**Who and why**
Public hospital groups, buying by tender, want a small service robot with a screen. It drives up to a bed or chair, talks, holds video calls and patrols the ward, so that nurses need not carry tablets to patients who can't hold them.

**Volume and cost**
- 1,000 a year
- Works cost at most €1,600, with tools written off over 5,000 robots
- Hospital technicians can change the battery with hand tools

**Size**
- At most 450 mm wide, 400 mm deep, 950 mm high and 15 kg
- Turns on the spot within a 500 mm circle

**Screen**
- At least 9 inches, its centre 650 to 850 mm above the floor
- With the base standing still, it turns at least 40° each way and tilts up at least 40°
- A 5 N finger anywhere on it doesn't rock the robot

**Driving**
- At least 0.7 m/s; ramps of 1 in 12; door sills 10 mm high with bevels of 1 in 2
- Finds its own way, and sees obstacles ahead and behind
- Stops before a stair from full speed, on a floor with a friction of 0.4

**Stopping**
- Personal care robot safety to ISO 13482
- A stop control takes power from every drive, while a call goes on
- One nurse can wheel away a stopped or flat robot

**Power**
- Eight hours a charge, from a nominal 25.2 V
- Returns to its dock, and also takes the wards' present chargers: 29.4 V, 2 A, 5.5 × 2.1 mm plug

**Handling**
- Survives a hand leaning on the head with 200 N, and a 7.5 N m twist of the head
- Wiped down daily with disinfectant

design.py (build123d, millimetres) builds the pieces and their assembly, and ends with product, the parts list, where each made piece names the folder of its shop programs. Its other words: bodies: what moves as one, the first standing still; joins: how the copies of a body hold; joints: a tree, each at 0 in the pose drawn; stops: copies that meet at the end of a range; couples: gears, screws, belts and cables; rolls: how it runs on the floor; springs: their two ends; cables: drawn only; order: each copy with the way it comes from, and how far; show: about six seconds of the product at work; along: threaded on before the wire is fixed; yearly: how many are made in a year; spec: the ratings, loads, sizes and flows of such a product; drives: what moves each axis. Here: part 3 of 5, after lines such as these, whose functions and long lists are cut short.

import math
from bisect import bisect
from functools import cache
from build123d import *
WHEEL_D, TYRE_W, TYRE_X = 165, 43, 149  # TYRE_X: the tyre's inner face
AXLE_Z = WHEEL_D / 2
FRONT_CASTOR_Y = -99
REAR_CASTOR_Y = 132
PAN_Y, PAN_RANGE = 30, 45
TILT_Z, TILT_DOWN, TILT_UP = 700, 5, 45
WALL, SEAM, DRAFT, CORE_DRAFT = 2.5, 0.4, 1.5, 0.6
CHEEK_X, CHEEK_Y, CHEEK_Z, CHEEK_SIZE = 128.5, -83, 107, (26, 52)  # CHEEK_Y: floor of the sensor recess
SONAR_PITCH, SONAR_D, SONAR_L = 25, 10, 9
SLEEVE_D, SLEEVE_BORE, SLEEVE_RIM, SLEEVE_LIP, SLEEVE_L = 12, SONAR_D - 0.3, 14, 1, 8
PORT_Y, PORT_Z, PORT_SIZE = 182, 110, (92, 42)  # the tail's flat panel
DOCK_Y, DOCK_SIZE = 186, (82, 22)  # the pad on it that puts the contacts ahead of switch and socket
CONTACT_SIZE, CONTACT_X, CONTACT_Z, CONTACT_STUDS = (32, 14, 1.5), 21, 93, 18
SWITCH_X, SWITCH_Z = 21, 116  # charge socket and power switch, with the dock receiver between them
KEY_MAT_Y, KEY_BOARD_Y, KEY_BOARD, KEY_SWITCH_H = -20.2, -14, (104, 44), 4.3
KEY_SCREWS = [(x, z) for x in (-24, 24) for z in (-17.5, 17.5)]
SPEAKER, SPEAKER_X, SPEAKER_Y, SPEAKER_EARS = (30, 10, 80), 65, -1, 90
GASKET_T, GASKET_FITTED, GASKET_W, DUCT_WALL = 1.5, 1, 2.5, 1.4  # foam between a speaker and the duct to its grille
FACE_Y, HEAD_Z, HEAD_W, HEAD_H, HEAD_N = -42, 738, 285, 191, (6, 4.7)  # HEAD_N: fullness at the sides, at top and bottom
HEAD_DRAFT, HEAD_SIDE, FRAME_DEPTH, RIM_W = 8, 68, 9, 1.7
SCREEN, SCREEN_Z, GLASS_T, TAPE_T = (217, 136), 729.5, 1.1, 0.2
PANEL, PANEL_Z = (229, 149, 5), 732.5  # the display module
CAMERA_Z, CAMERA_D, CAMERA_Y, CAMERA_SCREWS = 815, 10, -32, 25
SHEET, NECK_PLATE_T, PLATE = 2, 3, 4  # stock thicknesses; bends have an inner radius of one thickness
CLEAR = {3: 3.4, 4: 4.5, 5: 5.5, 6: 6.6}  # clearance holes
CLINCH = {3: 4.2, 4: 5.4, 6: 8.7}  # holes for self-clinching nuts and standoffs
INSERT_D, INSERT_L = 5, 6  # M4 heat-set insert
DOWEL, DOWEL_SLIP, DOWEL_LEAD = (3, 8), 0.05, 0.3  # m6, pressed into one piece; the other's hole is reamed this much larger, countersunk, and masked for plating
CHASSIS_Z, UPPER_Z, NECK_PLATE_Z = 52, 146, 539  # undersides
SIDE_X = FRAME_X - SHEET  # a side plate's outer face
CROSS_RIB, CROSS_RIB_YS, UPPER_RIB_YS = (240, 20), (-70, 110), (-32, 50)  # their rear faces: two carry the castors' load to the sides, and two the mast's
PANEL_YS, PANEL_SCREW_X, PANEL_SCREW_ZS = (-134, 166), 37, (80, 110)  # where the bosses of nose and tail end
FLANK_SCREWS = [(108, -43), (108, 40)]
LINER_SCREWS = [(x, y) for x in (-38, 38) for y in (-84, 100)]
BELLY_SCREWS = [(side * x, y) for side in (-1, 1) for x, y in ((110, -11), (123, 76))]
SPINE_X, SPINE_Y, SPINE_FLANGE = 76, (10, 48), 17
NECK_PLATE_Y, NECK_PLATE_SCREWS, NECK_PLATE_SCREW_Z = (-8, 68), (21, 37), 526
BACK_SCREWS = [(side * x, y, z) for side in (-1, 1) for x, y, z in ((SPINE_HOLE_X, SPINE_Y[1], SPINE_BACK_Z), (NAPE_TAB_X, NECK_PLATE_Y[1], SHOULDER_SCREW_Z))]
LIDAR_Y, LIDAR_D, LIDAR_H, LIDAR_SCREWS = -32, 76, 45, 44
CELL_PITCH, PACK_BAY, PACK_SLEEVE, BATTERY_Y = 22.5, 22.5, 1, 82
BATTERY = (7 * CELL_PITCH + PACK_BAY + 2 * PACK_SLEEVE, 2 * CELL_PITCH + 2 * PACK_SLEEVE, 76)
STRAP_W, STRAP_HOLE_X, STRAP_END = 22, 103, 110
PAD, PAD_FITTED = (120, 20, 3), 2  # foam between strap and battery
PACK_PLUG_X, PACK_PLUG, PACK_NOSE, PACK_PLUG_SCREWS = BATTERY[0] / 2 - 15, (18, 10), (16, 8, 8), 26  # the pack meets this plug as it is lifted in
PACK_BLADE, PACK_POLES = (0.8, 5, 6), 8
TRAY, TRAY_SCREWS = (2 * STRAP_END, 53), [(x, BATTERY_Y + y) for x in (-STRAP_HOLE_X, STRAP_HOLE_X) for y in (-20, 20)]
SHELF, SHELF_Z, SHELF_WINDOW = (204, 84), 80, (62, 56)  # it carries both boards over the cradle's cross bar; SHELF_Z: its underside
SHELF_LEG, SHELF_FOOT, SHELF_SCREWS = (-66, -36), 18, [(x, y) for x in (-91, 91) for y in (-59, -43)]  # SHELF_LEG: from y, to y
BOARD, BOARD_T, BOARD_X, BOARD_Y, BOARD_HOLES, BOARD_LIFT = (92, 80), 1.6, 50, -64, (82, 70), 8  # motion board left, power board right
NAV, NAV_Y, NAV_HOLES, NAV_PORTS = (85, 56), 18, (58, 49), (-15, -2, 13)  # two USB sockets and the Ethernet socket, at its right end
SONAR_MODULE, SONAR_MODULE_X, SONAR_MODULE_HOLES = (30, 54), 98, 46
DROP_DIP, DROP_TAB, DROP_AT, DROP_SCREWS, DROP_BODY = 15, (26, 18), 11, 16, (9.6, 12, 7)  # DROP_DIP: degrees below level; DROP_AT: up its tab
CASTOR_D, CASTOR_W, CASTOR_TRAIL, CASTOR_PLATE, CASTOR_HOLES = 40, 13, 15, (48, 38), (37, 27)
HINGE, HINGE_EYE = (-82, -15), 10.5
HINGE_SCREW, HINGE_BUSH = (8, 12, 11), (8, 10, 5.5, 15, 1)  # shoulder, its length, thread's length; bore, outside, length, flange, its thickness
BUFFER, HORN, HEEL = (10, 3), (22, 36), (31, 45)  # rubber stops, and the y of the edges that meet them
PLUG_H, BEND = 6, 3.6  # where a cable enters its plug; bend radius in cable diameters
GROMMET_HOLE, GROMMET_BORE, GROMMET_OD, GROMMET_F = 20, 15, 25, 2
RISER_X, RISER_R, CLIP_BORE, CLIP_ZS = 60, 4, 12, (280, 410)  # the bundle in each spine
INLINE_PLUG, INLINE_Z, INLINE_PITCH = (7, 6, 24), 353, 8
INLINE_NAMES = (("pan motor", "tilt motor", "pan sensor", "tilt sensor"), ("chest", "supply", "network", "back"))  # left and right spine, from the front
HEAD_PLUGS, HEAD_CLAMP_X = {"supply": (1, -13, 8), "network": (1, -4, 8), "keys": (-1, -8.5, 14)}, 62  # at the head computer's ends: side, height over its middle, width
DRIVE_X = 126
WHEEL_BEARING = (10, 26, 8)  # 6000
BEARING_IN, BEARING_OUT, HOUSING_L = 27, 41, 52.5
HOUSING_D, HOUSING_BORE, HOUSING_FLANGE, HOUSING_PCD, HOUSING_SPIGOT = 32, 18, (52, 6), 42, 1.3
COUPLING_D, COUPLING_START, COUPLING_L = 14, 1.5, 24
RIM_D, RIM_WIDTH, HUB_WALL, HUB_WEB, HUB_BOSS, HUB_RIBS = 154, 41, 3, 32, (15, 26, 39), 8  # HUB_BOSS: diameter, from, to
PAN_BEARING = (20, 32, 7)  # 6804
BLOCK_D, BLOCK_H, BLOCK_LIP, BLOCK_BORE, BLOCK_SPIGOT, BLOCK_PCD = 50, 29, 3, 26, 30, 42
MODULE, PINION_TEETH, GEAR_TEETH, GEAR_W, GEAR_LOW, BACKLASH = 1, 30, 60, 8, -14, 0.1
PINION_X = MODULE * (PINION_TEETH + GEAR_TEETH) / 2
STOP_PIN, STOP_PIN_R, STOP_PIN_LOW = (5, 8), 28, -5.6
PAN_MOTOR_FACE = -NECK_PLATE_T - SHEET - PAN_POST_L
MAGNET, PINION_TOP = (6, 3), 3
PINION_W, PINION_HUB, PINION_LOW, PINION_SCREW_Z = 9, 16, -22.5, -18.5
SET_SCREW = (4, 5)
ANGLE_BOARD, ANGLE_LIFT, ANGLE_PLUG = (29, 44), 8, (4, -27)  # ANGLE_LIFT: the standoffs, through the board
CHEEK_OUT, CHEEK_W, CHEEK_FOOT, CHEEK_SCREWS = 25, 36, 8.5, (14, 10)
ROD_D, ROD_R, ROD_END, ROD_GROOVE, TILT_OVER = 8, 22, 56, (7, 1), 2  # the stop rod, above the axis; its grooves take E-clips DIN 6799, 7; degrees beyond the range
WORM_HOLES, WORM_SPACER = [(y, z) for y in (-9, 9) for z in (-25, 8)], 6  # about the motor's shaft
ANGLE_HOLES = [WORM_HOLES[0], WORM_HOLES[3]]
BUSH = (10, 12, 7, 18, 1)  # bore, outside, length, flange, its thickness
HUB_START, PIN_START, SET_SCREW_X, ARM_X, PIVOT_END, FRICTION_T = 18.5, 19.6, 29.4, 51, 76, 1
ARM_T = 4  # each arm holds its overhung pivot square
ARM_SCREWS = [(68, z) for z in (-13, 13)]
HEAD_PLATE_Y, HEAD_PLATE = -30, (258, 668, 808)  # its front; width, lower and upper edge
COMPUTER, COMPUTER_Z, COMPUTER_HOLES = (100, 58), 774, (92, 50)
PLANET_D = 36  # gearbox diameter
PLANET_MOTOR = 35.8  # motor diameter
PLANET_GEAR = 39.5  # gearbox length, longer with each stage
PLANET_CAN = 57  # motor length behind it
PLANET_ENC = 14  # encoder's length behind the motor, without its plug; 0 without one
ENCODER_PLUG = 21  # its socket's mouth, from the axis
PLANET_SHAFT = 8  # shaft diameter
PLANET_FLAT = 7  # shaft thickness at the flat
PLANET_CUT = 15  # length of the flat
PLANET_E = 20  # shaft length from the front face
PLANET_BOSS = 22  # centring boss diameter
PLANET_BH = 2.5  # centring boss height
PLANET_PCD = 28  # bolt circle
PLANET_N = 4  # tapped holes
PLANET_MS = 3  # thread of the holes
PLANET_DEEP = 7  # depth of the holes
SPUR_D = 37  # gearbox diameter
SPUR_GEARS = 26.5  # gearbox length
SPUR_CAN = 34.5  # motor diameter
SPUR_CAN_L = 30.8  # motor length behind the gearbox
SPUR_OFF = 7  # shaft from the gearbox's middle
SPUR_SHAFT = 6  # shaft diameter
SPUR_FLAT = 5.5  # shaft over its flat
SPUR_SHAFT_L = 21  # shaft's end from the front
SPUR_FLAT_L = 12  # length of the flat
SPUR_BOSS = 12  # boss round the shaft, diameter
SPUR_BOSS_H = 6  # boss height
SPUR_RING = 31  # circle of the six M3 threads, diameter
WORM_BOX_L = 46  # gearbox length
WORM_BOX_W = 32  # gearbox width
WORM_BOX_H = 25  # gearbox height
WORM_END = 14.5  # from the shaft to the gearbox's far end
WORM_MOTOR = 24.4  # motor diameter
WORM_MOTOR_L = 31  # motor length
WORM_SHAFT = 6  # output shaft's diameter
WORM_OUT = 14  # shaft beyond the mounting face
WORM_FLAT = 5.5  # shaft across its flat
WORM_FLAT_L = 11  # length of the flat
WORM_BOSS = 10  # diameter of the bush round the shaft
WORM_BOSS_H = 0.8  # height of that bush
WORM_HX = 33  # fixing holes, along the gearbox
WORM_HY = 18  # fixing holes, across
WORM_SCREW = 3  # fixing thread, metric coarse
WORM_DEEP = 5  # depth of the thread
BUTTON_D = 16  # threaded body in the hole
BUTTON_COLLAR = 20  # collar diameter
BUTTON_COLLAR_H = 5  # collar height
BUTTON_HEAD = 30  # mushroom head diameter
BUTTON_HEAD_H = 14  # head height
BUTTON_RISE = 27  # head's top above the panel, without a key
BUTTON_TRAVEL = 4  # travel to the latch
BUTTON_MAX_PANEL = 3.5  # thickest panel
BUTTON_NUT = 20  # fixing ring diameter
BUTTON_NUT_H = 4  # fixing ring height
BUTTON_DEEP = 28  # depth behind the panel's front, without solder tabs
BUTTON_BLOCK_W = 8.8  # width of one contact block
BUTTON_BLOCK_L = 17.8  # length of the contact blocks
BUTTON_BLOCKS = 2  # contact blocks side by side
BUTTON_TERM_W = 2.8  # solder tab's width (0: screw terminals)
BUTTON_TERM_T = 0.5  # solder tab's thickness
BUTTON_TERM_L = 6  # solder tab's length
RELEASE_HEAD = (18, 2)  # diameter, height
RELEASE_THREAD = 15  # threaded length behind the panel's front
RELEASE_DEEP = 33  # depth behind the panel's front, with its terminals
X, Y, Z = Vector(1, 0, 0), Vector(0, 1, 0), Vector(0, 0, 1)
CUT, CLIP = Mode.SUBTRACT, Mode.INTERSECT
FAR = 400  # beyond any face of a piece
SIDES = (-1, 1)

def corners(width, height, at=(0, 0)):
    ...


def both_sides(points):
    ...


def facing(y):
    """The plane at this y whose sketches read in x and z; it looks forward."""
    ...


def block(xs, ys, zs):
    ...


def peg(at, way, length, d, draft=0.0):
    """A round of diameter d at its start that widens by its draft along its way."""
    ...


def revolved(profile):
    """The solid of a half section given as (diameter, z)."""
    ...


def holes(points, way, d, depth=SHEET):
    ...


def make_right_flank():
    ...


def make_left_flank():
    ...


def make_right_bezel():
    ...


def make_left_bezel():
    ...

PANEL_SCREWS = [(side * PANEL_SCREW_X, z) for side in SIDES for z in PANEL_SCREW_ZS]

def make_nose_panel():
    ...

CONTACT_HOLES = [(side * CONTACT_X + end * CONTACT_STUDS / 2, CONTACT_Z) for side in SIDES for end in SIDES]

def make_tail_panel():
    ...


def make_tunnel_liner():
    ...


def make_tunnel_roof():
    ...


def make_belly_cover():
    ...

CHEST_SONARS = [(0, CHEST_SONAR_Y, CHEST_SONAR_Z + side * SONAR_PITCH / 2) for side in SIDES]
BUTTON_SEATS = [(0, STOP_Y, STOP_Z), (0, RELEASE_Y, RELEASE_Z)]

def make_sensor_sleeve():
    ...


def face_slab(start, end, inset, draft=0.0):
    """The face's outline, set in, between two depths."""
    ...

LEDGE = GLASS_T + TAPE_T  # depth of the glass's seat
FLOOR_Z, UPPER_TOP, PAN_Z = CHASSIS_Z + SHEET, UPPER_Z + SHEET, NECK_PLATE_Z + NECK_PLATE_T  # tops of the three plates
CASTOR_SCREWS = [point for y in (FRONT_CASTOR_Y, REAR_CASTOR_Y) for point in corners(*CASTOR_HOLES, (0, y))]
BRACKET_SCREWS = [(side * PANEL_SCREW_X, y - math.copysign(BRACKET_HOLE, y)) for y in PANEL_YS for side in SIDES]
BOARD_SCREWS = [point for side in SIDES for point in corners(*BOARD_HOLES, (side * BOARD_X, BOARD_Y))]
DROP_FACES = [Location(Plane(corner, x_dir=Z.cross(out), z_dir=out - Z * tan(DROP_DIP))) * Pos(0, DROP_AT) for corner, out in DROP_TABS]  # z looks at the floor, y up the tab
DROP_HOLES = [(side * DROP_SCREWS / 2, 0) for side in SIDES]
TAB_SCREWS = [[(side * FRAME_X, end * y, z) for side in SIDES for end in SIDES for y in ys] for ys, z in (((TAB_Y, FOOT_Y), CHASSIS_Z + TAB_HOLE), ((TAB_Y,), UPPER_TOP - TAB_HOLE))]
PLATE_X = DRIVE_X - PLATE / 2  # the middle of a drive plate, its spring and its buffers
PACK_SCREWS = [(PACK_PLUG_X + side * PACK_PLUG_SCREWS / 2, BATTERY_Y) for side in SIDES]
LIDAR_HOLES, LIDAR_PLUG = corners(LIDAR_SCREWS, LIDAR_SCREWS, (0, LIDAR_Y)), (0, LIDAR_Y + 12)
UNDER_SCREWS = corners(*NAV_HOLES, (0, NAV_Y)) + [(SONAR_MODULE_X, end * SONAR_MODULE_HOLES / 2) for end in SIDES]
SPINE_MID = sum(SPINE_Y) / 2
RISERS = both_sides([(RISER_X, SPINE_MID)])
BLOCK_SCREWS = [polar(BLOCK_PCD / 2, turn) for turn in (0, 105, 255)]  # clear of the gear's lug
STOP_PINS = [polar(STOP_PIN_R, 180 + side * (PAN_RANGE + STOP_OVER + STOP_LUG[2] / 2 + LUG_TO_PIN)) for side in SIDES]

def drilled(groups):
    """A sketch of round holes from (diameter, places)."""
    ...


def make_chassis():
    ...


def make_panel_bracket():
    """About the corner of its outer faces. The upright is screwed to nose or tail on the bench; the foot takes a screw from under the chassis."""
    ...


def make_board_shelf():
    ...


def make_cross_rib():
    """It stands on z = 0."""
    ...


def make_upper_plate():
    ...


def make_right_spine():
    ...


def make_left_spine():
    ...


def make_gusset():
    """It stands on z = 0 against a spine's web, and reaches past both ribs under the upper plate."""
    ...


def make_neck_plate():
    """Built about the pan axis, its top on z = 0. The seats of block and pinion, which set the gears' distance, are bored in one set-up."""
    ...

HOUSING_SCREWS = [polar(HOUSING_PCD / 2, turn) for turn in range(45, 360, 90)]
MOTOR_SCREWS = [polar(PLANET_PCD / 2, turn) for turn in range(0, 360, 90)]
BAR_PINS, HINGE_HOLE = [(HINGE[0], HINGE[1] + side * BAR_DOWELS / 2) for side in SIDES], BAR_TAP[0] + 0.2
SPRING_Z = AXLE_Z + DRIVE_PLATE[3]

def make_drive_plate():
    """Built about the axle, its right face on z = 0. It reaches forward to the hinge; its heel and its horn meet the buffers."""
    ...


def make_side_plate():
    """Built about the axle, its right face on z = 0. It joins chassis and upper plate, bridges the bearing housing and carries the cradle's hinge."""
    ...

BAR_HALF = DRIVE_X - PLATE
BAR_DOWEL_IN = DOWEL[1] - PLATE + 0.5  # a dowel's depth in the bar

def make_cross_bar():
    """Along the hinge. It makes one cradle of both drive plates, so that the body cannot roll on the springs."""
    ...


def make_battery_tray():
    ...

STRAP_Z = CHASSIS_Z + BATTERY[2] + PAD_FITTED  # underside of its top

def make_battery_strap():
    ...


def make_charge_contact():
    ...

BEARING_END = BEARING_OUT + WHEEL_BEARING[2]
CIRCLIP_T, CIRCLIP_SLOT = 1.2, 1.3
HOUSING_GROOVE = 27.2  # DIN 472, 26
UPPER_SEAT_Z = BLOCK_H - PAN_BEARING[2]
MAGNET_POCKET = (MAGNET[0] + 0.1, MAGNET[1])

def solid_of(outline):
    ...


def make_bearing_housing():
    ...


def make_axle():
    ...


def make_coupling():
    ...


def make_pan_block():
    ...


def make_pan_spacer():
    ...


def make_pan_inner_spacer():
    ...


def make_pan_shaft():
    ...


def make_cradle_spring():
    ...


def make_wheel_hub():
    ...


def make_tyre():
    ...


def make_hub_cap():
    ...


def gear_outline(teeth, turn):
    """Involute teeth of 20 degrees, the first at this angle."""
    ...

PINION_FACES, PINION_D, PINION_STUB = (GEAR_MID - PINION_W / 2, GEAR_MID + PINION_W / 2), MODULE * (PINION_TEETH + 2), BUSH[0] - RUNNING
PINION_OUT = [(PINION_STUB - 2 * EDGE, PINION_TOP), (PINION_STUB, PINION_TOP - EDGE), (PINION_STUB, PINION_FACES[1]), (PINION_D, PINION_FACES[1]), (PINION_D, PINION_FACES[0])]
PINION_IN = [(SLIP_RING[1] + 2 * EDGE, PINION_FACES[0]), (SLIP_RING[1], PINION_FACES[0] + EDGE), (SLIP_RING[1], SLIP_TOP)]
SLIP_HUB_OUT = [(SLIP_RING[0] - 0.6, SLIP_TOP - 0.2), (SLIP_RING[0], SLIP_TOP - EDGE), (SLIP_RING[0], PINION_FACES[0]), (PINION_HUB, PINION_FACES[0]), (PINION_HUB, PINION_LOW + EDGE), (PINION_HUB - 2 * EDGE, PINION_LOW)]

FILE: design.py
def make_pan_pinion():
    with BuildPart() as pinion:
        add(solid_of(PINION_OUT[:3]))
        extrude(gear_outline(PINION_TEETH, 180 / PINION_TEETH).translate((0, 0, PINION_FACES[0])), amount=PINION_W, dir=Z)
        add([solid_of(PINION_IN), peg((0, 0, PINION_TOP), -Z, MAGNET_POCKET[1], MAGNET_POCKET[0])], mode=CUT)
    return pinion.part


def make_slip_hub():
    with BuildPart() as hub:
        add(solid_of(SLIP_HUB_OUT))
        add([peg((0, 0, PINION_LOW), Z, FAR, SPUR_SHAFT), peg((0, 0, PINION_SCREW_Z), X, PINION_HUB, SET_SCREW[0])], mode=CUT)
    return hub.part


# ================================================================ circuit boards, bare
ANGLE_BOARD_MID = (0, (WORM_HOLES[0][1] + WORM_HOLES[1][1]) / 2)
BOARD_HOLE, BOARD_CORNER = 3.2, 3


def bare_board(size, screws, mid=(0, 0), hole=BOARD_HOLE):
    with BuildPart() as board:
        with BuildSketch():
            with Locations(mid):
                RectangleRounded(*size, BOARD_CORNER)
            add(drilled([(hole, screws)]), mode=CUT)
        extrude(amount=BOARD_T)
    return board.part


def make_power_board():
    return bare_board(BOARD, corners(*BOARD_HOLES))


def make_motion_board():
    return bare_board(BOARD, corners(*BOARD_HOLES))


def make_key_board():
    return bare_board(KEY_BOARD, KEY_SCREWS)


def make_angle_board():
    return bare_board(ANGLE_BOARD, ANGLE_HOLES, ANGLE_BOARD_MID, CLINCH[3])


# ================================================================ bought parts
def ring(outside, bore, length, start=0.0):
    with BuildPart() as tube:
        with BuildSketch(Plane.XY.offset(start)):
            Circle(outside / 2)
            Circle(bore / 2, mode=CUT)
        extrude(amount=length)
    return tube.part


HEADS = {"button": {3: (5.7, 1.65, 2), 4: (7.6, 2.2, 2.5), 5: (9.5, 2.75, 3)}, "cap": {3: (5.5, 3, 2.5), 4: (7, 4, 3)},  # across, high, key
         "tapping": {2.2: (4.2, 1.83, 2), 2.9: (5.5, 2.41, 2.8), 3.5: (6.6, 2.9, 3.4)}}


@cache
def screw(kind, d, length):
    across, high, key = HEADS[kind][d]
    crown, side = {"button": (0.42, 0.3), "cap": (0.9, 0.9), "tapping": (0.66, 0.55)}[kind]
    tip = [(0.2 * d, -length), (d, 0.8 * d - length)] if kind == "tapping" else [(0.77 * d, -length), (d, 0.12 * d - length)]
    with BuildPart() as part:
        add(solid_of([*tip, (d, 0), (across, 0), (across, side * high), (max(crown * across, 1.25 * key), high)]))
        with BuildSketch(Plane.XY.offset(high)):
            if kind == "tapping":
                Rectangle(key, key / 4)
                Rectangle(key / 4, key)
            else:
                RegularPolygon(key / 2, 6, major_radius=False)
        extrude(amount=-0.6 * high, mode=CUT)
    return part.part


def set_screw():
    d, length = SET_SCREW
    with BuildPart() as part:
        add(solid_of([(0.77 * d, -length), (d, 0.12 * d - length), (d, 0)]))
        with BuildSketch():
            RegularPolygon(d / 4, 6, major_radius=False)
        extrude(amount=-d / 2, mode=CUT)
    return part.part


@cache
def nut(d, across, high, collar=0.0):
    with BuildPart() as part:
        with BuildSketch():
            RegularPolygon(across / 2, 6, major_radius=False)
        extrude(amount=high)
        if collar:
            add(peg((0, 0, high), Z, collar, 0.94 * across, -15))
        Hole(d / 2)
    return part.part


@cache
def clinch_nut(d):
    across, high = {3: (6.3, 1.5), 4: (7.9, 2)}[d]
    return revolved([(d, -0.9), (CLINCH[d], -0.9), (CLINCH[d], 0), (across, 0), (across, high), (d, high)])


def hexagon_post(length):
    with BuildPart() as post:
        with BuildSketch():
            RegularPolygon(2.75, 6, major_radius=False, rotation=30)
        extrude(amount=length)
        add([peg((0, 0, 0), Z, 8, 3), peg((0, 0, length), -Z, 8, 3)], mode=CUT)
    return post.part


def bearing_rings(size, inner_d):
    bore, outside, width = size
    return ring(inner_d, bore, width), ring(outside, inner_d + 0.6, width)


def circlip(seat, free, lug, gap):
    """Drawn in its groove, from the groove's diameter to its free edge; the gap is at -y."""
    with BuildPart() as clip:
        with BuildSketch():
            Circle(max(seat, free) / 2)
            Circle(min(seat, free) / 2, mode=CUT)
            with Locations([(side * (gap / 2 + 2), -math.sqrt(lug ** 2 / 4 - (gap / 2 + 2) ** 2)) for side in SIDES]):
                Circle(1.9)
                Circle(0.9, mode=CUT)
            Rectangle(gap, seat, align=(Align.CENTER, Align.MAX), mode=CUT)
        extrude(amount=CIRCLIP_T)
    return clip.part


def make_e_clip():
    with BuildPart() as clip:
        with BuildSketch():
            Circle(7)
            Circle(ROD_GROOVE[0] / 2, mode=CUT)
            Polygon((0, 0), (10, -7.5), (10, 7.5), align=None, mode=CUT)
        extrude(amount=0.9)
    return clip.part


def dowel(d, length):
    return solid_of([(0.8 * d, 0), (d, 0.1 * d), (d, length - 0.1 * d), (0.8 * d, length)])


def bush(bore, outside, length, across, thick):
    return revolved([(bore, thick), (across, thick), (across, 0), (outside, 0), (outside, thick - length + 0.8), (outside - 0.6, thick - length), (bore, thick - length)])


def make_grommet():
    with BuildPart() as grommet:
        with Locations((0, 0, GROMMET_F / 2), (0, 0, -SHEET - GROMMET_F / 2)):
            Cylinder(GROMMET_OD / 2, GROMMET_F)
        fillet(grommet.edges(), 0.4 * GROMMET_F)
        with Locations((0, 0, -SHEET / 2)):
            Cylinder(GROMMET_HOLE / 2, SHEET)  # the groove that the plate sits in
        Hole(GROMMET_BORE / 2)
        fillet(grommet.edges().filter_by(GeomType.CIRCLE).filter_by(lambda edge: abs(edge.radius - GROMMET_BORE / 2) < 0.01), 0.2 * GROMMET_F)
    return grommet.part


def make_cable_clip():
    """About its bundle; the adhesive foot lies toward +x."""
    foot = SPINE_X - SHEET - RISER_X
    with BuildPart() as clip:
        with BuildSketch():
            Circle(CLIP_BORE / 2 + 1.2)
            Rectangle(foot, 4, align=(Align.MIN, Align.CENTER))
            Circle(CLIP_BORE / 2, mode=CUT)
            Rectangle(foot, 1, align=(Align.MAX, Align.CENTER), mode=CUT)
        extrude(amount=4, both=True)
        add(block((foot - 1.5, foot), (-9, 9), (-9, 9)))
    return clip.part

def flat_clamp(foot):
    """About the cables that lie side by side in it; its adhesive foot lies this far toward +y."""
    with BuildPart() as clip:
        add(block((-10, 10), (-3.5, foot), (-6, 6)))
        add([block((-8.5, 8.5), ys, (-6, 6)) for ys in ((-2, 2), (3.5, foot - 1.5))], mode=CUT)
    return clip.part


DISC_SPRING, DISC_SPRING_H, DISC_SPRINGS = (18, 8.2, 0.8), 1, 3  # in series, each pressed from 1.3 by the nut: 680 N on two fibre faces slip at 2.4 N m


def make_disc_spring():
    outside, bore, thick = DISC_SPRING
    return revolved([(outside, 0), (outside, thick), (bore, DISC_SPRING_H), (bore, DISC_SPRING_H - thick)])


def make_hinge_screw():
    d, length, thread = HINGE_SCREW
    with BuildPart() as screw:
        add(solid_of([(5, -thread), (6, 0.5 - thread), (6, -2.6), (4.6, -2.6), (4.6, 0), (d - 0.03, 0), (d - 0.03, length), (13, length), (13, length + 5.5)]))
        with BuildSketch(Plane.XY.offset(length + 5.5)):
            RegularPolygon(2, 6, major_radius=False)
        extrude(amount=-3.3, mode=CUT)
    return screw.part


CASTOR_AXLE = (0, CASTOR_TRAIL, CASTOR_D / 2 - CHASSIS_Z)


def make_castor_plate():
    with BuildPart() as plate:
        with BuildSketch():
            RectangleRounded(*CASTOR_PLATE, 4)
            add(drilled([(CLEAR[4], corners(*CASTOR_HOLES))]), mode=CUT)
        extrude(amount=-2)
        add(solid_of([(30, -2), (28, -5), (8, -5), (8, -9.1), (12, -9.1), (12, -10.5)]))  # ball race and king pin
    return plate.part


def make_castor_fork():
    _, y, z = CASTOR_AXLE
    with BuildPart() as fork:
        add(ring(30, 8.1, 3.95, -9))
        for side in SIDES:
            with BuildSketch(Plane.YZ.offset(side * (CASTOR_W / 2 + 1))) as leg:
                Polygon((-10, -9), (y - 6, z - 5), (y + 7, z - 5), (y + 5, z + 12), (10, -9), align=None)
                fillet(leg.vertices().group_by(Axis.Y)[0], 5)
            extrude(amount=side * 2)
        add([peg((-12, y, z), X, 24, 5), *(peg((side * (CASTOR_W / 2 + 3), y, z), X * side, 2.5, 8) for side in SIDES)])
    return fork.part


def make_castor_wheel():
    with BuildPart() as wheel:
        Cylinder(CASTOR_D / 2, CASTOR_W, rotation=(0, 90, 0))
        fillet(wheel.edges().filter_by(GeomType.CIRCLE), 4)
        Cylinder(5, CASTOR_W + 1.8, rotation=(0, 90, 0))
        Cylinder(2.53, 2 * CASTOR_W, rotation=(0, 90, 0), mode=CUT)
    return wheel.part


LIDAR_SPLIT = 18


def make_lidar_base():
    with BuildPart() as base:
        add(solid_of([(LIDAR_D, 0), (LIDAR_D, LIDAR_SPLIT - 1), (LIDAR_D - 2, LIDAR_SPLIT), (20, LIDAR_SPLIT), (20, LIDAR_SPLIT + 6), (26, LIDAR_SPLIT + 6), (26, LIDAR_SPLIT + 9)]))
        add(holes([(x, y - LIDAR_Y, 0) for x, y in LIDAR_HOLES], Z, 3, 6), mode=CUT)
    return base.part


def make_lidar_turret():
    with BuildPart() as turret:
        add(revolved([(20.1, LIDAR_SPLIT + 0.1), (40, LIDAR_SPLIT + 0.1), (40, LIDAR_SPLIT + 1), (LIDAR_D - 1, LIDAR_SPLIT + 1), (LIDAR_D - 2, LIDAR_H), (0, LIDAR_H), (0, LIDAR_SPLIT + 10), (27, LIDAR_SPLIT + 10),
                      (27, LIDAR_SPLIT + 5.9), (20.1, LIDAR_SPLIT + 5.9)]))
        fillet(turret.edges().filter_by(GeomType.CIRCLE).group_by(Axis.Z)[-1], 3)
        add([peg((x, -LIDAR_D / 2, LIDAR_H - 14), Y, 7, d) for x, d in ((-14, 6), (10, 10))], mode=CUT)  # laser and lens
    return turret.part


PACK_BLADES = [Pos(PACK_PLUG_X + side * PACK_POLES / 2, 0, BATTERY[2] - PACK_NOSE[2] - PACK_BLADE[2]) for side in SIDES]  # in the pack


def make_battery():
    with BuildPart() as pack:
        Box(*BATTERY, align=(Align.CENTER, Align.CENTER, Align.MIN))
        fillet(pack.edges(), 4)
        add([Pos(PACK_PLUG_X, 0, BATTERY[2] - PACK_NOSE[2]) * slab(*PACK_NOSE), *(place * slab(*PACK_BLADE) for place in PACK_BLADES)], mode=CUT)  # its socket, with the contacts sunk in it
    return pack.part


def make_pack_plug():
    """It hangs under z = 0, and floats 1.5 mm each way in its flange."""
    drop = UPPER_Z - CHASSIS_Z - BATTERY[2]
    with BuildPart() as plug:
        with BuildSketch():
            RectangleRounded(PACK_PLUG_SCREWS + 8, PACK_PLUG[1] + 2, 3)
            add(drilled([(3, both_sides([(PACK_PLUG_SCREWS / 2, 0)]))]), mode=CUT)
        extrude(amount=-5)
        Box(*PACK_PLUG, drop, align=(Align.CENTER, Align.CENTER, Align.MAX))
        with Locations((0, 0, -drop)):
            Box(*PACK_NOSE, align=(Align.CENTER, Align.CENTER, Align.MAX))
        chamfer(plug.edges().group_by(Axis.Z)[0], 2)
    return plug.part


def make_inline_plug():
    """A latched pair of plug and socket, about its middle; its adhesive foot lies toward +x."""
    depth, width, length = INLINE_PLUG
    with BuildPart() as pair:
        Box(depth, width, length)
        with BuildSketch():
            Rectangle(depth, width)
            Rectangle(depth - 1, width - 1, mode=CUT)
        extrude(amount=0.3, both=True, mode=CUT)
        with Locations((-depth / 2, 0, 0)):
            Box(1, 3, length / 2, align=(Align.MAX, Align.CENTER, Align.CENTER))  # the latch
    return pair.part


def module(size, screws, parts):
    """A bought board with its larger parts, each (x, y, length, width, height)."""
    with BuildPart() as unit:
        add(bare_board(size, screws))
        for x, y, *box in parts:
            with Locations((x, y, BOARD_T)):
                Box(*box, align=(Align.CENTER, Align.CENTER, Align.MIN))
    return unit.part


def heat_sink(length, width, height):
    with BuildPart() as sink:
        Box(length, width, 2, align=(Align.CENTER, Align.CENTER, Align.MIN))
        with GridLocations((length - 1.2) / 9, 0, 10, 1):
            Box(1.2, width, height, align=(Align.CENTER, Align.CENTER, Align.MIN))
    return sink.part


CHIP_H = 1.5


def make_navigation_computer():
    return module(NAV, corners(*NAV_HOLES), [(0, 0, 17, 17, CHIP_H), (34, -NAV_PORTS[2], 16, 15, 13), *((34, -y, 16, 12, 8) for y in NAV_PORTS[:2]), (0, -24, 40, 5, 6)])


def make_head_computer():
    sockets = [(-side * (COMPUTER[0] / 2 - 4), up, 8, width, PLUG_H) for side, up, width in HEAD_PLUGS.values()]
    return module(COMPUTER, corners(*COMPUTER_HOLES), [(0, 0, 25, 25, CHIP_H), (0, -25, 30, 5, 6), (0, 26, 16, 4, 2), (-38, 13, 14, 14, 2.5), (38, 13, 14, 12, 2.5), *sockets])


def make_sonar_module():
    return module(SONAR_MODULE, [(0, end * SONAR_MODULE_HOLES / 2) for end in SIDES], [(4, 0, 10, 10, 2), *((-10, y, 5, 10, 6) for y in (-12, 0, 12)), (10, 12, 5, 10, 6)])


def make_drop_sensor():
    """Looks toward +z from the tab on z = 0."""
    with BuildPart() as sensor:
        with BuildSketch():
            RectangleRounded(DROP_SCREWS + 8, DROP_BODY[1], 2)
            add(drilled([(CLEAR[3], DROP_HOLES)]), mode=CUT)
        extrude(amount=2)
        Box(*DROP_BODY, align=(Align.CENTER, Align.CENTER, Align.MIN))
        add(holes([(side * 2.4, -3.5, DROP_BODY[2]) for side in SIDES], -Z, 3.5, 0.5), mode=CUT)  # emitter and receiver
    return sensor.part


def make_transducer():
    with BuildPart() as can:
        add(solid_of([(SONAR_D - 1, SLEEVE_LIP), (SONAR_D, SLEEVE_LIP - 0.5), (SONAR_D, SLEEVE_LIP - SONAR_L)]))
        add(holes([(side * 2.5, 0, SLEEVE_LIP - SONAR_L) for side in SIDES], -Z, 0.7, 2))
    return can.part


def make_speaker():
    """Sounds toward +z; its ears lie under z = 0."""
    width, depth, height = SPEAKER
    with BuildPart() as box:
        with BuildSketch():
            RectangleRounded(width, height, 3)
        extrude(amount=-depth)
        with BuildSketch():
            SlotCenterToCenter(SPEAKER_EARS, 10, rotation=90)
            add(drilled([(CLEAR[3], [(0, end * SPEAKER_EARS / 2) for end in SIDES])]), mode=CUT)
        extrude(amount=-2)
        with BuildSketch():
            SlotOverall(height - 10, width - 6, rotation=90)
        extrude(amount=-3, taper=55, mode=CUT)  # the cone
    return box.part


def make_speaker_gasket():
    width, _, height = SPEAKER
    with BuildPart() as gasket:
        with BuildSketch():
            RectangleRounded(width, height, 3)
            RectangleRounded(width - 2 * GASKET_W, height - 2 * GASKET_W, 1, mode=CUT)
        extrude(amount=GASKET_T)
    return gasket.part


def make_display_border():
    with BuildPart() as glass:
        add(face_slab(0, LEDGE, RIM_W + 0.2))
        with BuildSketch(facing(FACE_Y)):
            with Locations((0, SCREEN_Z)):
                Rectangle(*SCREEN)
            with Locations((0, CAMERA_Z)):
                Circle(CAMERA_D / 2)
        extrude(amount=-LEDGE, mode=CUT)
    return glass.part


def slab(width, height, thickness):
    with BuildPart() as plate:
        Box(width, height, thickness, align=(Align.CENTER, Align.CENTER, Align.MIN))
    return plate.part


def make_display_module():
    with BuildPart() as panel:
        with BuildSketch():
            RectangleRounded(*PANEL[:2], 1)
        extrude(amount=-PANEL[2])
        with BuildSketch():
            with Locations((0, SCREEN_Z - PANEL_Z)):
                Rectangle(*SCREEN)  # the lit area, up to the face of the cover glass
        extrude(amount=LEDGE)
    return panel.part


def make_camera():
    """Looks toward +z; its board lies under z = 0."""
    with BuildPart() as camera:
        with BuildSketch():
            RectangleRounded(CAMERA_SCREWS + 7, 12, 2)
            add(drilled([(2.4, both_sides([(CAMERA_SCREWS / 2, 0)]))]), mode=CUT)
        extrude(amount=-1)
        Box(8.5, 8.5, 4, align=(Align.CENTER, Align.CENTER, Align.MIN))
        add(peg((0, 0, 4), Z, CAMERA_Y - FACE_Y - LEDGE - 4.2, 7))
    return camera.part


def make_charge_socket():
    return revolved([(0, -13), (6.5, -13), (6.5, -8), (8, -8), (8, 0), (10, 0), (10, 2), (5.6, 2), (5.6, -7), (2, -7), (2, 0), (0, 0)])


def make_power_switch():
    return solid_of([(8.6, 2.5), (8.6, 1.5), (12.6, 1.5), (14, 0.6), (14, 0), (12, 0), (12, -13), (10, -13), (10, -17)])


def make_release_button():
    across, high = RELEASE_HEAD
    return solid_of([(12, high + 0.3), (12, high), (across - 1.6, high), (across, high - 0.8), (across, 0), (BUTTON_D, 0), (BUTTON_D, -RELEASE_THREAD), (BUTTON_D - 2, -RELEASE_THREAD), (BUTTON_D - 2, -RELEASE_DEEP)])


def make_dock_receiver():
    return solid_of([(6, 2.5), (12, 1), (12, 0), (9.9, 0), (9.9, -9)])


def make_wheel_motor_gearbox():
    with BuildPart() as box:
        with Locations((0, 0, -PLANET_GEAR / 2)):
            Cylinder(PLANET_D / 2, PLANET_GEAR)
        chamfer(box.edges(), 0.4)
        with BuildSketch(Plane.XY.offset(-PLANET_DEEP - 1), Plane.XY.offset(2 - PLANET_GEAR)):
            Circle(PLANET_D / 2)
            Circle(PLANET_D / 2 - 0.4, mode=CUT)
        extrude(amount=0.5, mode=CUT)  # joints of front cover, ring gear and motor flange
        with Locations((0, 0, PLANET_BH / 2)):
            Cylinder(PLANET_BOSS / 2, PLANET_BH)
        with PolarLocations(PLANET_PCD / 2, PLANET_N, 45):
            Cylinder(PLANET_MS / 2, 2 * PLANET_DEEP, mode=CUT)
        Cylinder(PLANET_SHAFT / 2 + 0.1, 2 * PLANET_DEEP, mode=CUT)
    return box.part


def make_wheel_motor_can():
    end = -PLANET_GEAR - PLANET_CAN
    with BuildPart() as motor:
        with Locations((0, 0, end + PLANET_CAN / 2)):
            Cylinder(PLANET_MOTOR / 2, PLANET_CAN)
        fillet(motor.edges().group_by(Axis.Z)[0], PLANET_MOTOR * 0.03)
        with Locations((0, 0, end + PLANET_CAN * 0.45)):
            Cylinder(PLANET_MOTOR / 2 + 0.08, PLANET_CAN * 0.6)  # flux ring rolled round the can
        with Locations((0, 0, end - PLANET_ENC / 2)):
            Cylinder(PLANET_MOTOR * 0.45, PLANET_ENC)  # encoder under its cap
        with Locations((0, ENCODER_PLUG - 4, end - PLANET_ENC / 2)):
            Box(15, 8, 5)  # six-way socket, on the cap's side
        with Locations((0, ENCODER_PLUG - 2, end - PLANET_ENC / 2)):
            Box(13, 4, 3.6, mode=CUT)
    return motor.part


def make_wheel_motor_shaft():
    with BuildPart() as shaft:
        with Locations((0, 0, (PLANET_E - PLANET_DEEP) / 2)):
            Cylinder(PLANET_SHAFT / 2, PLANET_E + PLANET_DEEP)
        chamfer(shaft.edges().group_by(Axis.Z)[-1], 0.4)
        with Locations((PLANET_FLAT, 0, PLANET_E - PLANET_CUT / 2)):
            Box(PLANET_SHAFT, PLANET_SHAFT, PLANET_CUT, mode=CUT)  # the flat
    return shaft.part


def make_pan_motor_can():
    end = -SPUR_GEARS - SPUR_CAN_L
    top = Align.CENTER, Align.CENTER, Align.MAX
    with BuildPart() as motor:
        with Locations((0, -SPUR_OFF, 0)):
            Cylinder(SPUR_D / 2, 3, align=top)  # front plate
            Cylinder(SPUR_D / 2 - 0.3, SPUR_GEARS, align=top)
            with Locations((0, 0, 1 - SPUR_GEARS)):
                Cylinder(SPUR_D / 2, 1, align=top)
            with Locations((0, 0, -SPUR_GEARS)):
                Cylinder(SPUR_CAN / 2, SPUR_CAN_L, align=top)
            with PolarLocations(SPUR_RING / 2, 6, 30):
                Cylinder(1.5, 6, mode=CUT)
        fillet(motor.edges().filter_by(GeomType.CIRCLE).group_by(Axis.Z)[0], 2)
        Cylinder(SPUR_BOSS / 2, SPUR_BOSS_H, align=(Align.CENTER, Align.CENTER, Align.MIN))
        Cylinder(SPUR_SHAFT / 2 + 0.03, 2 * SPUR_BOSS_H, mode=CUT)
        with Locations((0, -SPUR_OFF, end)):
            Cylinder(5, 2.5, align=top)  # rear bearing
        with Locations((-11, -SPUR_OFF, end), (11, -SPUR_OFF, end)):
            Box(0.5, 3, 6, align=top)  # terminals
    return motor.part


def make_pan_motor_shaft():
    with BuildPart() as shaft:
        with Locations((0, 0, -SPUR_BOSS_H + 0.1)):
            Cylinder(SPUR_SHAFT / 2, SPUR_SHAFT_L + SPUR_BOSS_H - 0.1, align=(Align.CENTER, Align.CENTER, Align.MIN))
        chamfer(shaft.edges().group_by(Axis.Z)[-1], 0.5)
        with Locations((0, SPUR_FLAT - SPUR_SHAFT / 2, SPUR_SHAFT_L - SPUR_FLAT_L)):
            Box(SPUR_SHAFT, SPUR_SHAFT, SPUR_FLAT_L, align=(Align.CENTER, Align.MIN, Align.MIN), mode=CUT)
    return shaft.part


def make_tilt_motor_gearbox():
    mid = WORM_END - WORM_BOX_L / 2
    with BuildPart() as gearbox:
        with Locations((mid, 0, -WORM_BOX_H / 2)):
            Box(WORM_BOX_L, WORM_BOX_W, WORM_BOX_H)
        fillet(gearbox.edges().filter_by(Axis.Z), 3)
        with BuildSketch(Plane.XY.offset(-2)):
            with Locations((mid, 0)):
                RectangleRounded(WORM_BOX_L, WORM_BOX_W, 3)
                RectangleRounded(WORM_BOX_L - 0.8, WORM_BOX_W - 0.8, 2.6, mode=CUT)
        extrude(amount=-0.4, mode=CUT)  # the joint under the cover plate
        with Locations((0, 0, WORM_BOSS_H / 2)):
            Cylinder(WORM_BOSS / 2, WORM_BOSS_H)
        with Locations((0, 0, -WORM_BOX_H / 2)):
            Cylinder(WORM_SHAFT / 2 + 0.05, 2 * WORM_BOX_H, mode=CUT)
        with Locations(*[(mid + x * WORM_HX / 2, y * WORM_HY / 2, -WORM_DEEP / 2) for x in (-1, 1) for y in (-1, 1)]):
            Cylinder(WORM_SCREW / 2, WORM_DEEP, mode=CUT)
    return gearbox.part


def make_tilt_motor_can():
    back = WORM_END - WORM_BOX_L - WORM_MOTOR_L
    with BuildPart() as motor:
        with Locations(Location((back + WORM_MOTOR_L / 2, 0, -WORM_BOX_H / 2), (0, 90, 0))):
            Cylinder(WORM_MOTOR / 2, WORM_MOTOR_L)
        fillet(motor.faces().sort_by(Axis.X)[0].edges(), 1.5)
        with Locations(Location((back - 1.2, 0, -WORM_BOX_H / 2), (0, 90, 0))):
            Cylinder(WORM_MOTOR * 0.2, 2.4)  # the rear bearing
    return motor.part


def make_tilt_motor_tags():
    back = WORM_END - WORM_BOX_L - WORM_MOTOR_L
    with BuildPart() as tags:
        with Locations((back - 4, WORM_MOTOR * 0.33, -WORM_BOX_H / 2), (back - 4, -WORM_MOTOR * 0.33, -WORM_BOX_H / 2)):
            Box(8, 0.5, 2.8)
            Cylinder(0.6, 3, rotation=(90, 0, 0), mode=CUT)
    return tags.part


def make_tilt_motor_shaft():
    with BuildPart() as shaft:
        with Locations((0, 0, (WORM_OUT - WORM_BOX_H) / 2)):
            Cylinder(WORM_SHAFT / 2, WORM_OUT + WORM_BOX_H)
        chamfer(shaft.edges().filter_by(GeomType.CIRCLE), 0.4)
        with Locations((WORM_FLAT, 0, WORM_OUT - WORM_FLAT_L / 2)):
            Box(WORM_SHAFT, WORM_SHAFT, WORM_FLAT_L, mode=CUT)
    return shaft.part


def make_stop_button_body():
    with BuildPart() as body:
        Cylinder(BUTTON_COLLAR / 2, BUTTON_COLLAR_H, align=(Align.CENTER, Align.CENTER, Align.MIN))
        fillet(body.edges().group_by(Axis.Z)[-1], 1.2)
        Cylinder(BUTTON_D / 2, BUTTON_MAX_PANEL + BUTTON_NUT_H + 2, rotation=(180, 0, 0), align=(Align.CENTER, Align.CENTER, Align.MIN))
        with Locations((0, 0, BUTTON_COLLAR_H)):
            Cylinder(0.41 * BUTTON_D + 0.15, 2 * BUTTON_TRAVEL + 2, mode=CUT)  # the head's stem slides here
    return body.part


def make_stop_button_head():
    with BuildPart() as head:
        with Locations((0, 0, BUTTON_RISE - BUTTON_HEAD_H / 2)):
            Cylinder(BUTTON_HEAD / 2, BUTTON_HEAD_H)
        fillet(head.edges().group_by(Axis.Z)[-1], 0.5 * BUTTON_HEAD_H)
        fillet(head.edges().group_by(Axis.Z)[0], 1.5)
        with Locations((0, 0, BUTTON_COLLAR_H - 0.8)):
            Cylinder(0.41 * BUTTON_D, BUTTON_RISE - BUTTON_COLLAR_H - 2, align=(Align.CENTER, Align.CENTER, Align.MIN))
        with BuildSketch(Plane.XY.offset(BUTTON_RISE)):  # arrows that show the way to turn
            for a in (0, 120, 240):
                SlotArc(CenterArc((0, 0), 0.19 * BUTTON_HEAD, a, 60), 0.035 * BUTTON_HEAD)
                with Locations(Location((0.19 * BUTTON_HEAD * math.cos(math.radians(a)), 0.19 * BUTTON_HEAD * math.sin(math.radians(a)), 0), (0, 0, a + 30))):
                    RegularPolygon(0.07 * BUTTON_HEAD, 3)
        extrude(amount=-0.7, mode=CUT)
    return head.part


def make_stop_button_nut():
    with BuildPart() as nut:
        with Locations((0, 0, -WALL - BUTTON_NUT_H / 2)):
            Cylinder(BUTTON_NUT / 2, BUTTON_NUT_H)
            with PolarLocations(BUTTON_NUT / 2, 12):
                Cylinder(0.05 * BUTTON_NUT, BUTTON_NUT_H, mode=CUT)
            Cylinder(BUTTON_D / 2, BUTTON_NUT_H, mode=CUT)
    return nut.part


def make_stop_button_contacts():
    top = -BUTTON_MAX_PANEL - BUTTON_NUT_H - 2
    with BuildPart() as contacts:
        with Locations((0, 0, top - 3)):
            Box(BUTTON_COLLAR, BUTTON_COLLAR, 6)  # coupling on the body's end
        fillet(contacts.edges().filter_by(Axis.Z), 2)
        with Locations((0, 0, (top - 6 - BUTTON_DEEP) / 2)):
            with GridLocations(BUTTON_BLOCK_W, 0, BUTTON_BLOCKS, 1):
                Box(BUTTON_BLOCK_W - 0.3, BUTTON_BLOCK_L, BUTTON_DEEP + top - 6)
        with Locations((0, 0, -BUTTON_DEEP - BUTTON_TERM_L / 2)):
            with GridLocations(BUTTON_BLOCK_W, BUTTON_BLOCK_L - 1.6 * BUTTON_TERM_W, BUTTON_BLOCKS, 2):
                Box(BUTTON_TERM_W, BUTTON_TERM_T, BUTTON_TERM_L)
    return contacts.part


# ================================================================ places
def seat(at, way):
    """A place whose z points this way; for a screw, the way in which its head looks."""
    return Location(Plane(Vector(at), z_dir=way))


def level(points, z, way=Z):
    return [seat((x, y, z), way) for x, y in points]


def upright(points, y, way=Y):
    return [seat((x, y, z), way) for x, z in points]


def within(frames, places):
    return [frame * place for frame in frames for place in places]


DRIVES = [Location(Plane((side * DRIVE_X, 0, AXLE_Z), x_dir=Y * side, z_dir=X * side)) for side in SIDES]
WHEELS = within(DRIVES, [Pos(0, 0, TYRE_X - DRIVE_X)])
HINGE_AT = Vector(0, HINGE[0], AXLE_Z + HINGE[1])
DRIVE_PLATES, SIDE_PLATES = ([Location(Plane((x, 0, AXLE_Z), x_dir=Y, z_dir=X)) for x in (PLATE - outer, outer)] for outer in (DRIVE_X, SIDE_X))
SPRINGS = both_sides([(PLATE_X, 0)])
BRACKETS = [Pos(side * PANEL_SCREW_X, y, FLOOR_Z) * Rot(0, 0, 180 * (y > 0)) for y in PANEL_YS for side in SIDES]
INLINE_X = SPINE_X - SHEET - INLINE_PLUG[0] / 2
INLINES = {name: (side * INLINE_X, SPINE_MID + (k - (len(names) - 1) / 2) * INLINE_PITCH) for side, names in zip(SIDES, INLINE_NAMES) for k, name in enumerate(names)}
BOARD_Z = SHELF_Z + BOARD_LIFT
MOTION_AT, POWER_AT = (Pos(side * BOARD_X, BOARD_Y, BOARD_Z) * Rot(0, 0, 180) for side in SIDES)  # the fuse looks at the nose panel
CASTORS = [Pos(0, y, CHASSIS_Z) for y in (FRONT_CASTOR_Y, REAR_CASTOR_Y)]
PAN = Pos(0, PAN_Y, PAN_Z)
PAN_MOTOR = PAN * Pos(PINION_X, 0, PAN_MOTOR_FACE) * Rot(0, 0, -90)
PAN_SENSOR = PAN * Pos(PINION_X, 0, ANGLE_LIFT) * Rot(180, 0, 0)
CHEEKS = [Pos(0, PAN_Y, 0) * Rot(0, 0, turn) for turn in (180, 0)]
TILT_LEFT, TILT_RIGHT = (Location(Plane((0, PAN_Y, TILT_Z), x_dir=Z, z_dir=X * side)) for side in SIDES)
TILT_MOTOR = TILT_RIGHT * Pos(0, 0, CHEEK_OUT - SHEET - WORM_SPACER)
TILT_SENSOR = Location(Plane((ANGLE_LIFT - CHEEK_OUT + SHEET, PAN_Y, TILT_Z), x_dir=-Y, z_dir=-X))
WORM_SCREWS = [(z, y) for y, z in WORM_HOLES]
CLUTCH_X = ARM_X + ARM_T + FRICTION_T
DISCS_X = CLUTCH_X + SHEET
ARM_SEATS = both_sides([(x, TILT_Z + z) for x, z in ARM_SCREWS])
SONARS = [seat(at, -Y) for at in both_sides([(CHEEK_X, CHEEK_Y, CHEEK_Z + side * SONAR_PITCH / 2) for side in SIDES]) + CHEST_SONARS]
SPINE_SCREWS = [(side, y) for side in SIDES for y in NECK_PLATE_SCREWS]
NAV_AT = Pos(0, NAV_Y, UPPER_TOP - 8) * Rot(180, 0, 0)
STOP_AT, RELEASE_AT = (seat(at, Y) for at in BUTTON_SEATS)


def steel_at(z):
    """The thickness of the frame behind a screw of the column."""
    return NECK_PLATE_T if z > PAN_Z else SHEET


def forward(y, z, x=0):
    """A place that looks forward, x to the right and y up."""
    return Location(Plane((x, y, z), x_dir=X, z_dir=-Y))


def rearward(y, z, x=0):
    return Location(Plane((x, y, z), x_dir=-X, z_dir=Y))


COMPUTER_AT = rearward(HEAD_PLATE_Y + 8, COMPUTER_Z)
HEAD_PLUG_Y = HEAD_PLATE_Y + 8 + BOARD_T + PLUG_H / 2
HEAD_CLAMPS = [Pos(side * HEAD_CLAMP_X, HEAD_PLUG_Y, COMPUTER_Z + HEAD_PLUGS["keys"][1]) * Rot(0, 90, 180) for side in SIDES]

if __name__ == "__main__":
    def many(places, piece):
        return [place * piece for place in places]

    here = Location()
    m3x6, m4x6, m4x8 = (screw("button", d, length) for d, length in ((3, 6), (4, 6), (4, 8)))
    st29, st35 = screw("tapping", 2.9, 9.5), screw("tapping", 3.5, 13)
    wheel_inner, wheel_outer = bearing_rings(WHEEL_BEARING, 15.1)
    pan_inner, pan_outer = bearing_rings(PAN_BEARING, 23.8)
    wheel_bearings = within(DRIVES, [Pos(0, 0, BEARING_IN), Pos(0, 0, BEARING_OUT)])
    pan_bearings = within([PAN], [Pos(0, 0, BLOCK_LIP), Pos(0, 0, UPPER_SEAT_Z)])
    motors = within(DRIVES, [Pos(0, 0, -PLATE)])
    standoff = ring(CLINCH[3], 3, 8)
    sensors, lock_nut = [PAN_SENSOR, TILT_SENSOR], nut(8, 13, 6.8, 2.4)

    assembly = Compound(children=[
        # ---- chassis and castors
        here * make_chassis(),  # Chassis-1
        *many([Pos(0, y, FLOOR_Z) for y in CROSS_RIB_YS] + [Pos(0, y, UPPER_Z) * Rot(0, 180, 0) for y in UPPER_RIB_YS], make_cross_rib()),  # Cross rib
        *many(level(CASTOR_SCREWS + TRAY_SCREWS + BELLY_SCREWS, FLOOR_Z), clinch_nut(4)),  # Chassis nut
        *many(within(DROP_FACES, level(DROP_HOLES, -SHEET, -Z)), clinch_nut(3)),  # Drop sensor nut
        *many(CASTORS, make_castor_plate()),  # Castor plate
        *many(CASTORS, make_castor_fork()),  # Castor fork
        *many(within(CASTORS, [Pos(CASTOR_AXLE)]), make_castor_wheel()),  # Castor wheel
        *many(level(CASTOR_SCREWS, CHASSIS_Z - 2, -Z), m4x6),  # Castor screw
        # ---- electrics on the chassis
        *many(DROP_FACES, make_drop_sensor()),  # Drop sensor
        *many(within(DROP_FACES, level(DROP_HOLES, 2)), m3x6),  # Drop sensor screw
        here * make_board_shelf(),  # Board shelf-1
        *many(level(SHELF_SCREWS, FLOOR_Z + SHEET), clinch_nut(4)),  # Shelf nut
        *many(level(SHELF_SCREWS, CHASSIS_Z, -Z), m4x6),  # Shelf screw
        *many(level(BOARD_SCREWS, SHELF_Z), standoff),  # Board standoff
        POWER_AT * make_power_board(),  # Power board-1
        MOTION_AT * make_motion_board(),  # Motion board-1
        *many(level(BOARD_SCREWS, BOARD_Z + BOARD_T), m3x6),  # Board screw
        here * make_battery_tray(),  # Battery tray-1
        *many(level(both_sides([(STRAP_HOLE_X, BATTERY_Y)]), CHASSIS_Z - SHEET, -Z), clinch_nut(4)),  # Tray nut
        Pos(0, BATTERY_Y, CHASSIS_Z) * make_battery(),  # Battery-1
        here * make_battery_strap(),  # Battery strap-1
        Pos(0, BATTERY_Y, STRAP_Z - PAD[2]) * slab(*PAD),  # Battery pad-1
        *many(level(both_sides([(STRAP_HOLE_X, BATTERY_Y)]), FLOOR_Z), m4x6),  # Strap screw
        *many(level(TRAY_SCREWS, CHASSIS_Z - SHEET, -Z), m4x6),  # Tray screw
        # ---- wheel drives, left then right
        *many(DRIVE_PLATES, make_drive_plate()),  # Drive plate
        *many(within(motors, [Rot(0, 0, 45)]), make_wheel_motor_gearbox()),  # Wheel gearbox
        *many(motors, make_wheel_motor_can()),  # Wheel motor
        *many(motors, make_wheel_motor_shaft()),  # Wheel motor shaft
        *many(within(DRIVES, level(MOTOR_SCREWS, 0)), screw("cap", 3, 10)),  # Wheel motor screw
        *many(within(DRIVES, [Pos(0, 0, COUPLING_START)]), make_coupling()),  # Coupling
        *many(DRIVES, make_bearing_housing()),  # Bearing housing
        *many(within(DRIVES, level(HOUSING_SCREWS, HOUSING_FLANGE[1])), screw("cap", 4, 10)),  # Housing screw
        *many(DRIVES, make_axle()),  # Axle
        *many(wheel_bearings, wheel_inner),  # Wheel bearing inner
        *many(wheel_bearings, wheel_outer),  # Wheel bearing outer
        *many(within(DRIVES, [Pos(0, 0, BEARING_END)]), circlip(HOUSING_GROOVE, 22, 21.6, 5.3)),  # Housing circlip
        *many(WHEELS, make_wheel_hub()),  # Wheel hub
        *many(WHEELS, make_tyre()),  # Tyre
        *many(within(WHEELS, [Pos(0, 0, HUB_BOSS[2])]), ring(15, 5.3, 1)),  # Wheel washer
        *many(within(WHEELS, [Pos(0, 0, HUB_BOSS[2] + 1)]), screw("button", 5, 10)),  # Wheel screw
        *many(WHEELS, make_hub_cap()),  # Hub cap
        # ---- cradle and its hinge
        Pos(HINGE_AT) * make_cross_bar(),  # Cross bar-1
        *many([seat((side * (BAR_HALF - BAR_DOWEL_IN), y, AXLE_Z + z), X * side) for side in SIDES for y, z in BAR_PINS], dowel(*DOWEL)),  # Bar dowel
        *many(SIDE_PLATES, make_side_plate()),  # Side plate
        *many([seat(at, X * at[0]) for row in TAB_SCREWS for at in row], m4x6),  # Side plate screw
        *many([seat(HINGE_AT + X * side * SIDE_X, X * side) for side in SIDES], bush(*HINGE_BUSH)),  # Hinge bush
        *many([seat(HINGE_AT + X * side * DRIVE_X, X * side) for side in SIDES], make_hinge_screw()),  # Hinge screw
        *many(level(SPRINGS, SPRING_Z), make_cradle_spring()),  # Cradle spring

        *many(level(SPRINGS, UPPER_TOP, -Z), ring(CLINCH[6], 6, 8)),  # Spring guide
        *many(level(both_sides([(PLATE_X, sum(HEEL) / 2)]), FLOOR_Z, -Z) + level(both_sides([(PLATE_X, sum(HORN) / 2)]), UPPER_Z), solid_of([(BUFFER[0], 0), (0.84 * BUFFER[0], -BUFFER[1])])),  # Buffer
        # ---- upper frame
        here * make_upper_plate(),  # Upper plate-1
        here * make_left_spine(),  # Left spine-1
        here * make_right_spine(),  # Right spine-1
        *many([Pos(x, 0, UPPER_TOP) for x in (-SPINE_X - SHEET, SPINE_X)], make_gusset()),  # Gusset
        *many([seat((side * (SPINE_X - SHEET), y, NECK_PLATE_SCREW_Z), X * -side) for side, y in SPINE_SCREWS], clinch_nut(4)),  # Spine nut
        *many([seat((x, y - steel_at(z), z), -Y) for x, y, z in BACK_SCREWS], clinch_nut(4)),  # Column nut
        *many(level(RISERS, UPPER_TOP), make_grommet()),  # Grommet
        *many([Pos(x, y, z) * Rot(0, 0, 180 * (x < 0)) for x, y in RISERS for z in CLIP_ZS], make_cable_clip()),  # Cable clip
        *many([Pos(x, y, INLINE_Z) * Rot(0, 0, 180 * (x < 0)) for x, y in INLINES.values()], make_inline_plug()),  # Inline plug
        Pos(PACK_PLUG_X, BATTERY_Y, UPPER_Z) * make_pack_plug(),  # Battery plug-1
        *many(within([Pos(0, BATTERY_Y, CHASSIS_Z)], PACK_BLADES), slab(*PACK_BLADE)),  # Battery plug blade
        *many(level(PACK_SCREWS, UPPER_TOP), m3x6),  # Battery plug screw
        *many(level(UNDER_SCREWS, UPPER_TOP, -Z), standoff),  # Upper standoff
        NAV_AT * make_navigation_computer(),  # Navigation computer-1
        NAV_AT * Pos(0, 0, BOARD_T + CHIP_H) * heat_sink(36, 32, 10),  # Navigation heat sink-1
        Pos(SONAR_MODULE_X, 0, UPPER_TOP - 8) * Rot(180, 0, 0) * make_sonar_module(),  # Sonar module-1
        *many(level(UNDER_SCREWS, UPPER_TOP - 8 - BOARD_T, -Z), m3x6),  # Module screw
        Pos(0, LIDAR_Y, UPPER_TOP) * make_lidar_base(),  # Lidar base-1
        Pos(0, LIDAR_Y, UPPER_TOP) * make_lidar_turret(),  # Lidar turret-1
        *many(level(LIDAR_HOLES, UPPER_Z, -Z), m3x6),  # Lidar screw
        # ---- covers of the base
        here * make_tunnel_liner(),  # Tunnel liner-1
        here * make_tunnel_roof(),  # Tunnel roof-1
        *many(level(LINER_SCREWS, UPPER_Z, -Z), st29),  # Liner screw
        here * make_left_flank(),  # Left flank-1
        here * make_right_flank(),  # Right flank-1
        *many(level(both_sides(FLANK_SCREWS), UPPER_TOP, -Z), ring(INSERT_D, 4, INSERT_L, -INSERT_L)),  # Flank insert
        *many(level(both_sides(FLANK_SCREWS), UPPER_Z, -Z), m4x8),  # Flank screw
        here * make_left_bezel(),  # Left bezel-1
        here * make_right_bezel(),  # Right bezel-1
        *many(SONARS, make_sensor_sleeve()),  # Sensor sleeve
        *many(SONARS, make_transducer()),  # Transducer
        here * make_nose_panel(),  # Nose panel-1
        *many(upright(PANEL_SCREWS, PANEL_YS[0] + SHEET), st29),  # Nose screw
        here * make_tail_panel(),  # Tail panel-1
        *many(upright(PANEL_SCREWS, PANEL_YS[1] - SHEET, -Y), st29),  # Tail screw
        *many(BRACKETS, make_panel_bracket()),  # Panel bracket
        *many(level(BRACKET_SCREWS, FLOOR_Z + SHEET), clinch_nut(4)),  # Bracket nut
        *many(level(BRACKET_SCREWS, CHASSIS_Z, -Z), m4x6),  # Bracket screw
        *many([rearward(DOCK_Y, CONTACT_Z, side * CONTACT_X) for side in SIDES], make_charge_contact()),  # Charge contact
        *many(upright(CONTACT_HOLES, DOCK_Y + CONTACT_SIZE[2], -Y), solid_of([(3, 0), (3, 9.6), (2.3, 10)])),  # Contact stud
        *many(upright(CONTACT_HOLES, DOCK_Y - WALL, -Y), nut(3, 5.5, 2.4)),  # Contact nut
        rearward(PORT_Y, SWITCH_Z, -SWITCH_X) * make_charge_socket(),  # Charge socket-1
        forward(PORT_Y - WALL, SWITCH_Z, -SWITCH_X) * nut(8, 13, 4),  # Charge socket nut-1
        rearward(PORT_Y, SWITCH_Z, SWITCH_X) * make_power_switch(),  # Power switch-1
        forward(PORT_Y - WALL, SWITCH_Z, SWITCH_X) * nut(12, 14, 2.5),  # Power switch nut-1
        rearward(PORT_Y, SWITCH_Z) * make_dock_receiver(),  # Dock receiver-1
        here * make_belly_cover(),  # Belly cover-1
        *many(level(BELLY_SCREWS, CHASSIS_Z - WALL, -Z), m4x8),  # Belly screw
        # ---- pan drive
        PAN * make_neck_plate(),  # Neck plate-1
        *many([seat((side * (SPINE_X + NECK_PLATE_T), y, NECK_PLATE_SCREW_Z), X * side) for side, y in SPINE_SCREWS], m4x8),  # Neck plate screw
        *many(within([PAN], level(BLOCK_SCREWS, -NECK_PLATE_T, -Z)), clinch_nut(4)),  # Block nut
        *many(within([PAN], level(STOP_PINS, STOP_PIN_LOW)), dowel(*STOP_PIN)),  # Pan stop pin
        PAN * seat((PINION_X, 0, -NECK_PLATE_T), -Z) * bush(*BUSH),  # Pinion bush-1
        PAN * make_pan_block(),  # Pan block-1
        *many(pan_bearings, pan_inner),  # Pan bearing inner
        *many(pan_bearings, pan_outer),  # Pan bearing outer
        pan_bearings[0] * Pos(0, 0, PAN_BEARING[2]) * make_pan_spacer(),  # Pan spacer-1
        pan_bearings[0] * Pos(0, 0, PAN_BEARING[2]) * make_pan_inner_spacer(),  # Pan inner spacer-1
        *many(within([PAN], level(BLOCK_SCREWS, BLOCK_H)), ring(12, 4.3, 1)),  # Block washer
        *many(within([PAN], level(BLOCK_SCREWS, BLOCK_H + 1)), screw("cap", 4, 35)),  # Block screw
        PAN * make_pan_shaft(),  # Pan shaft-1
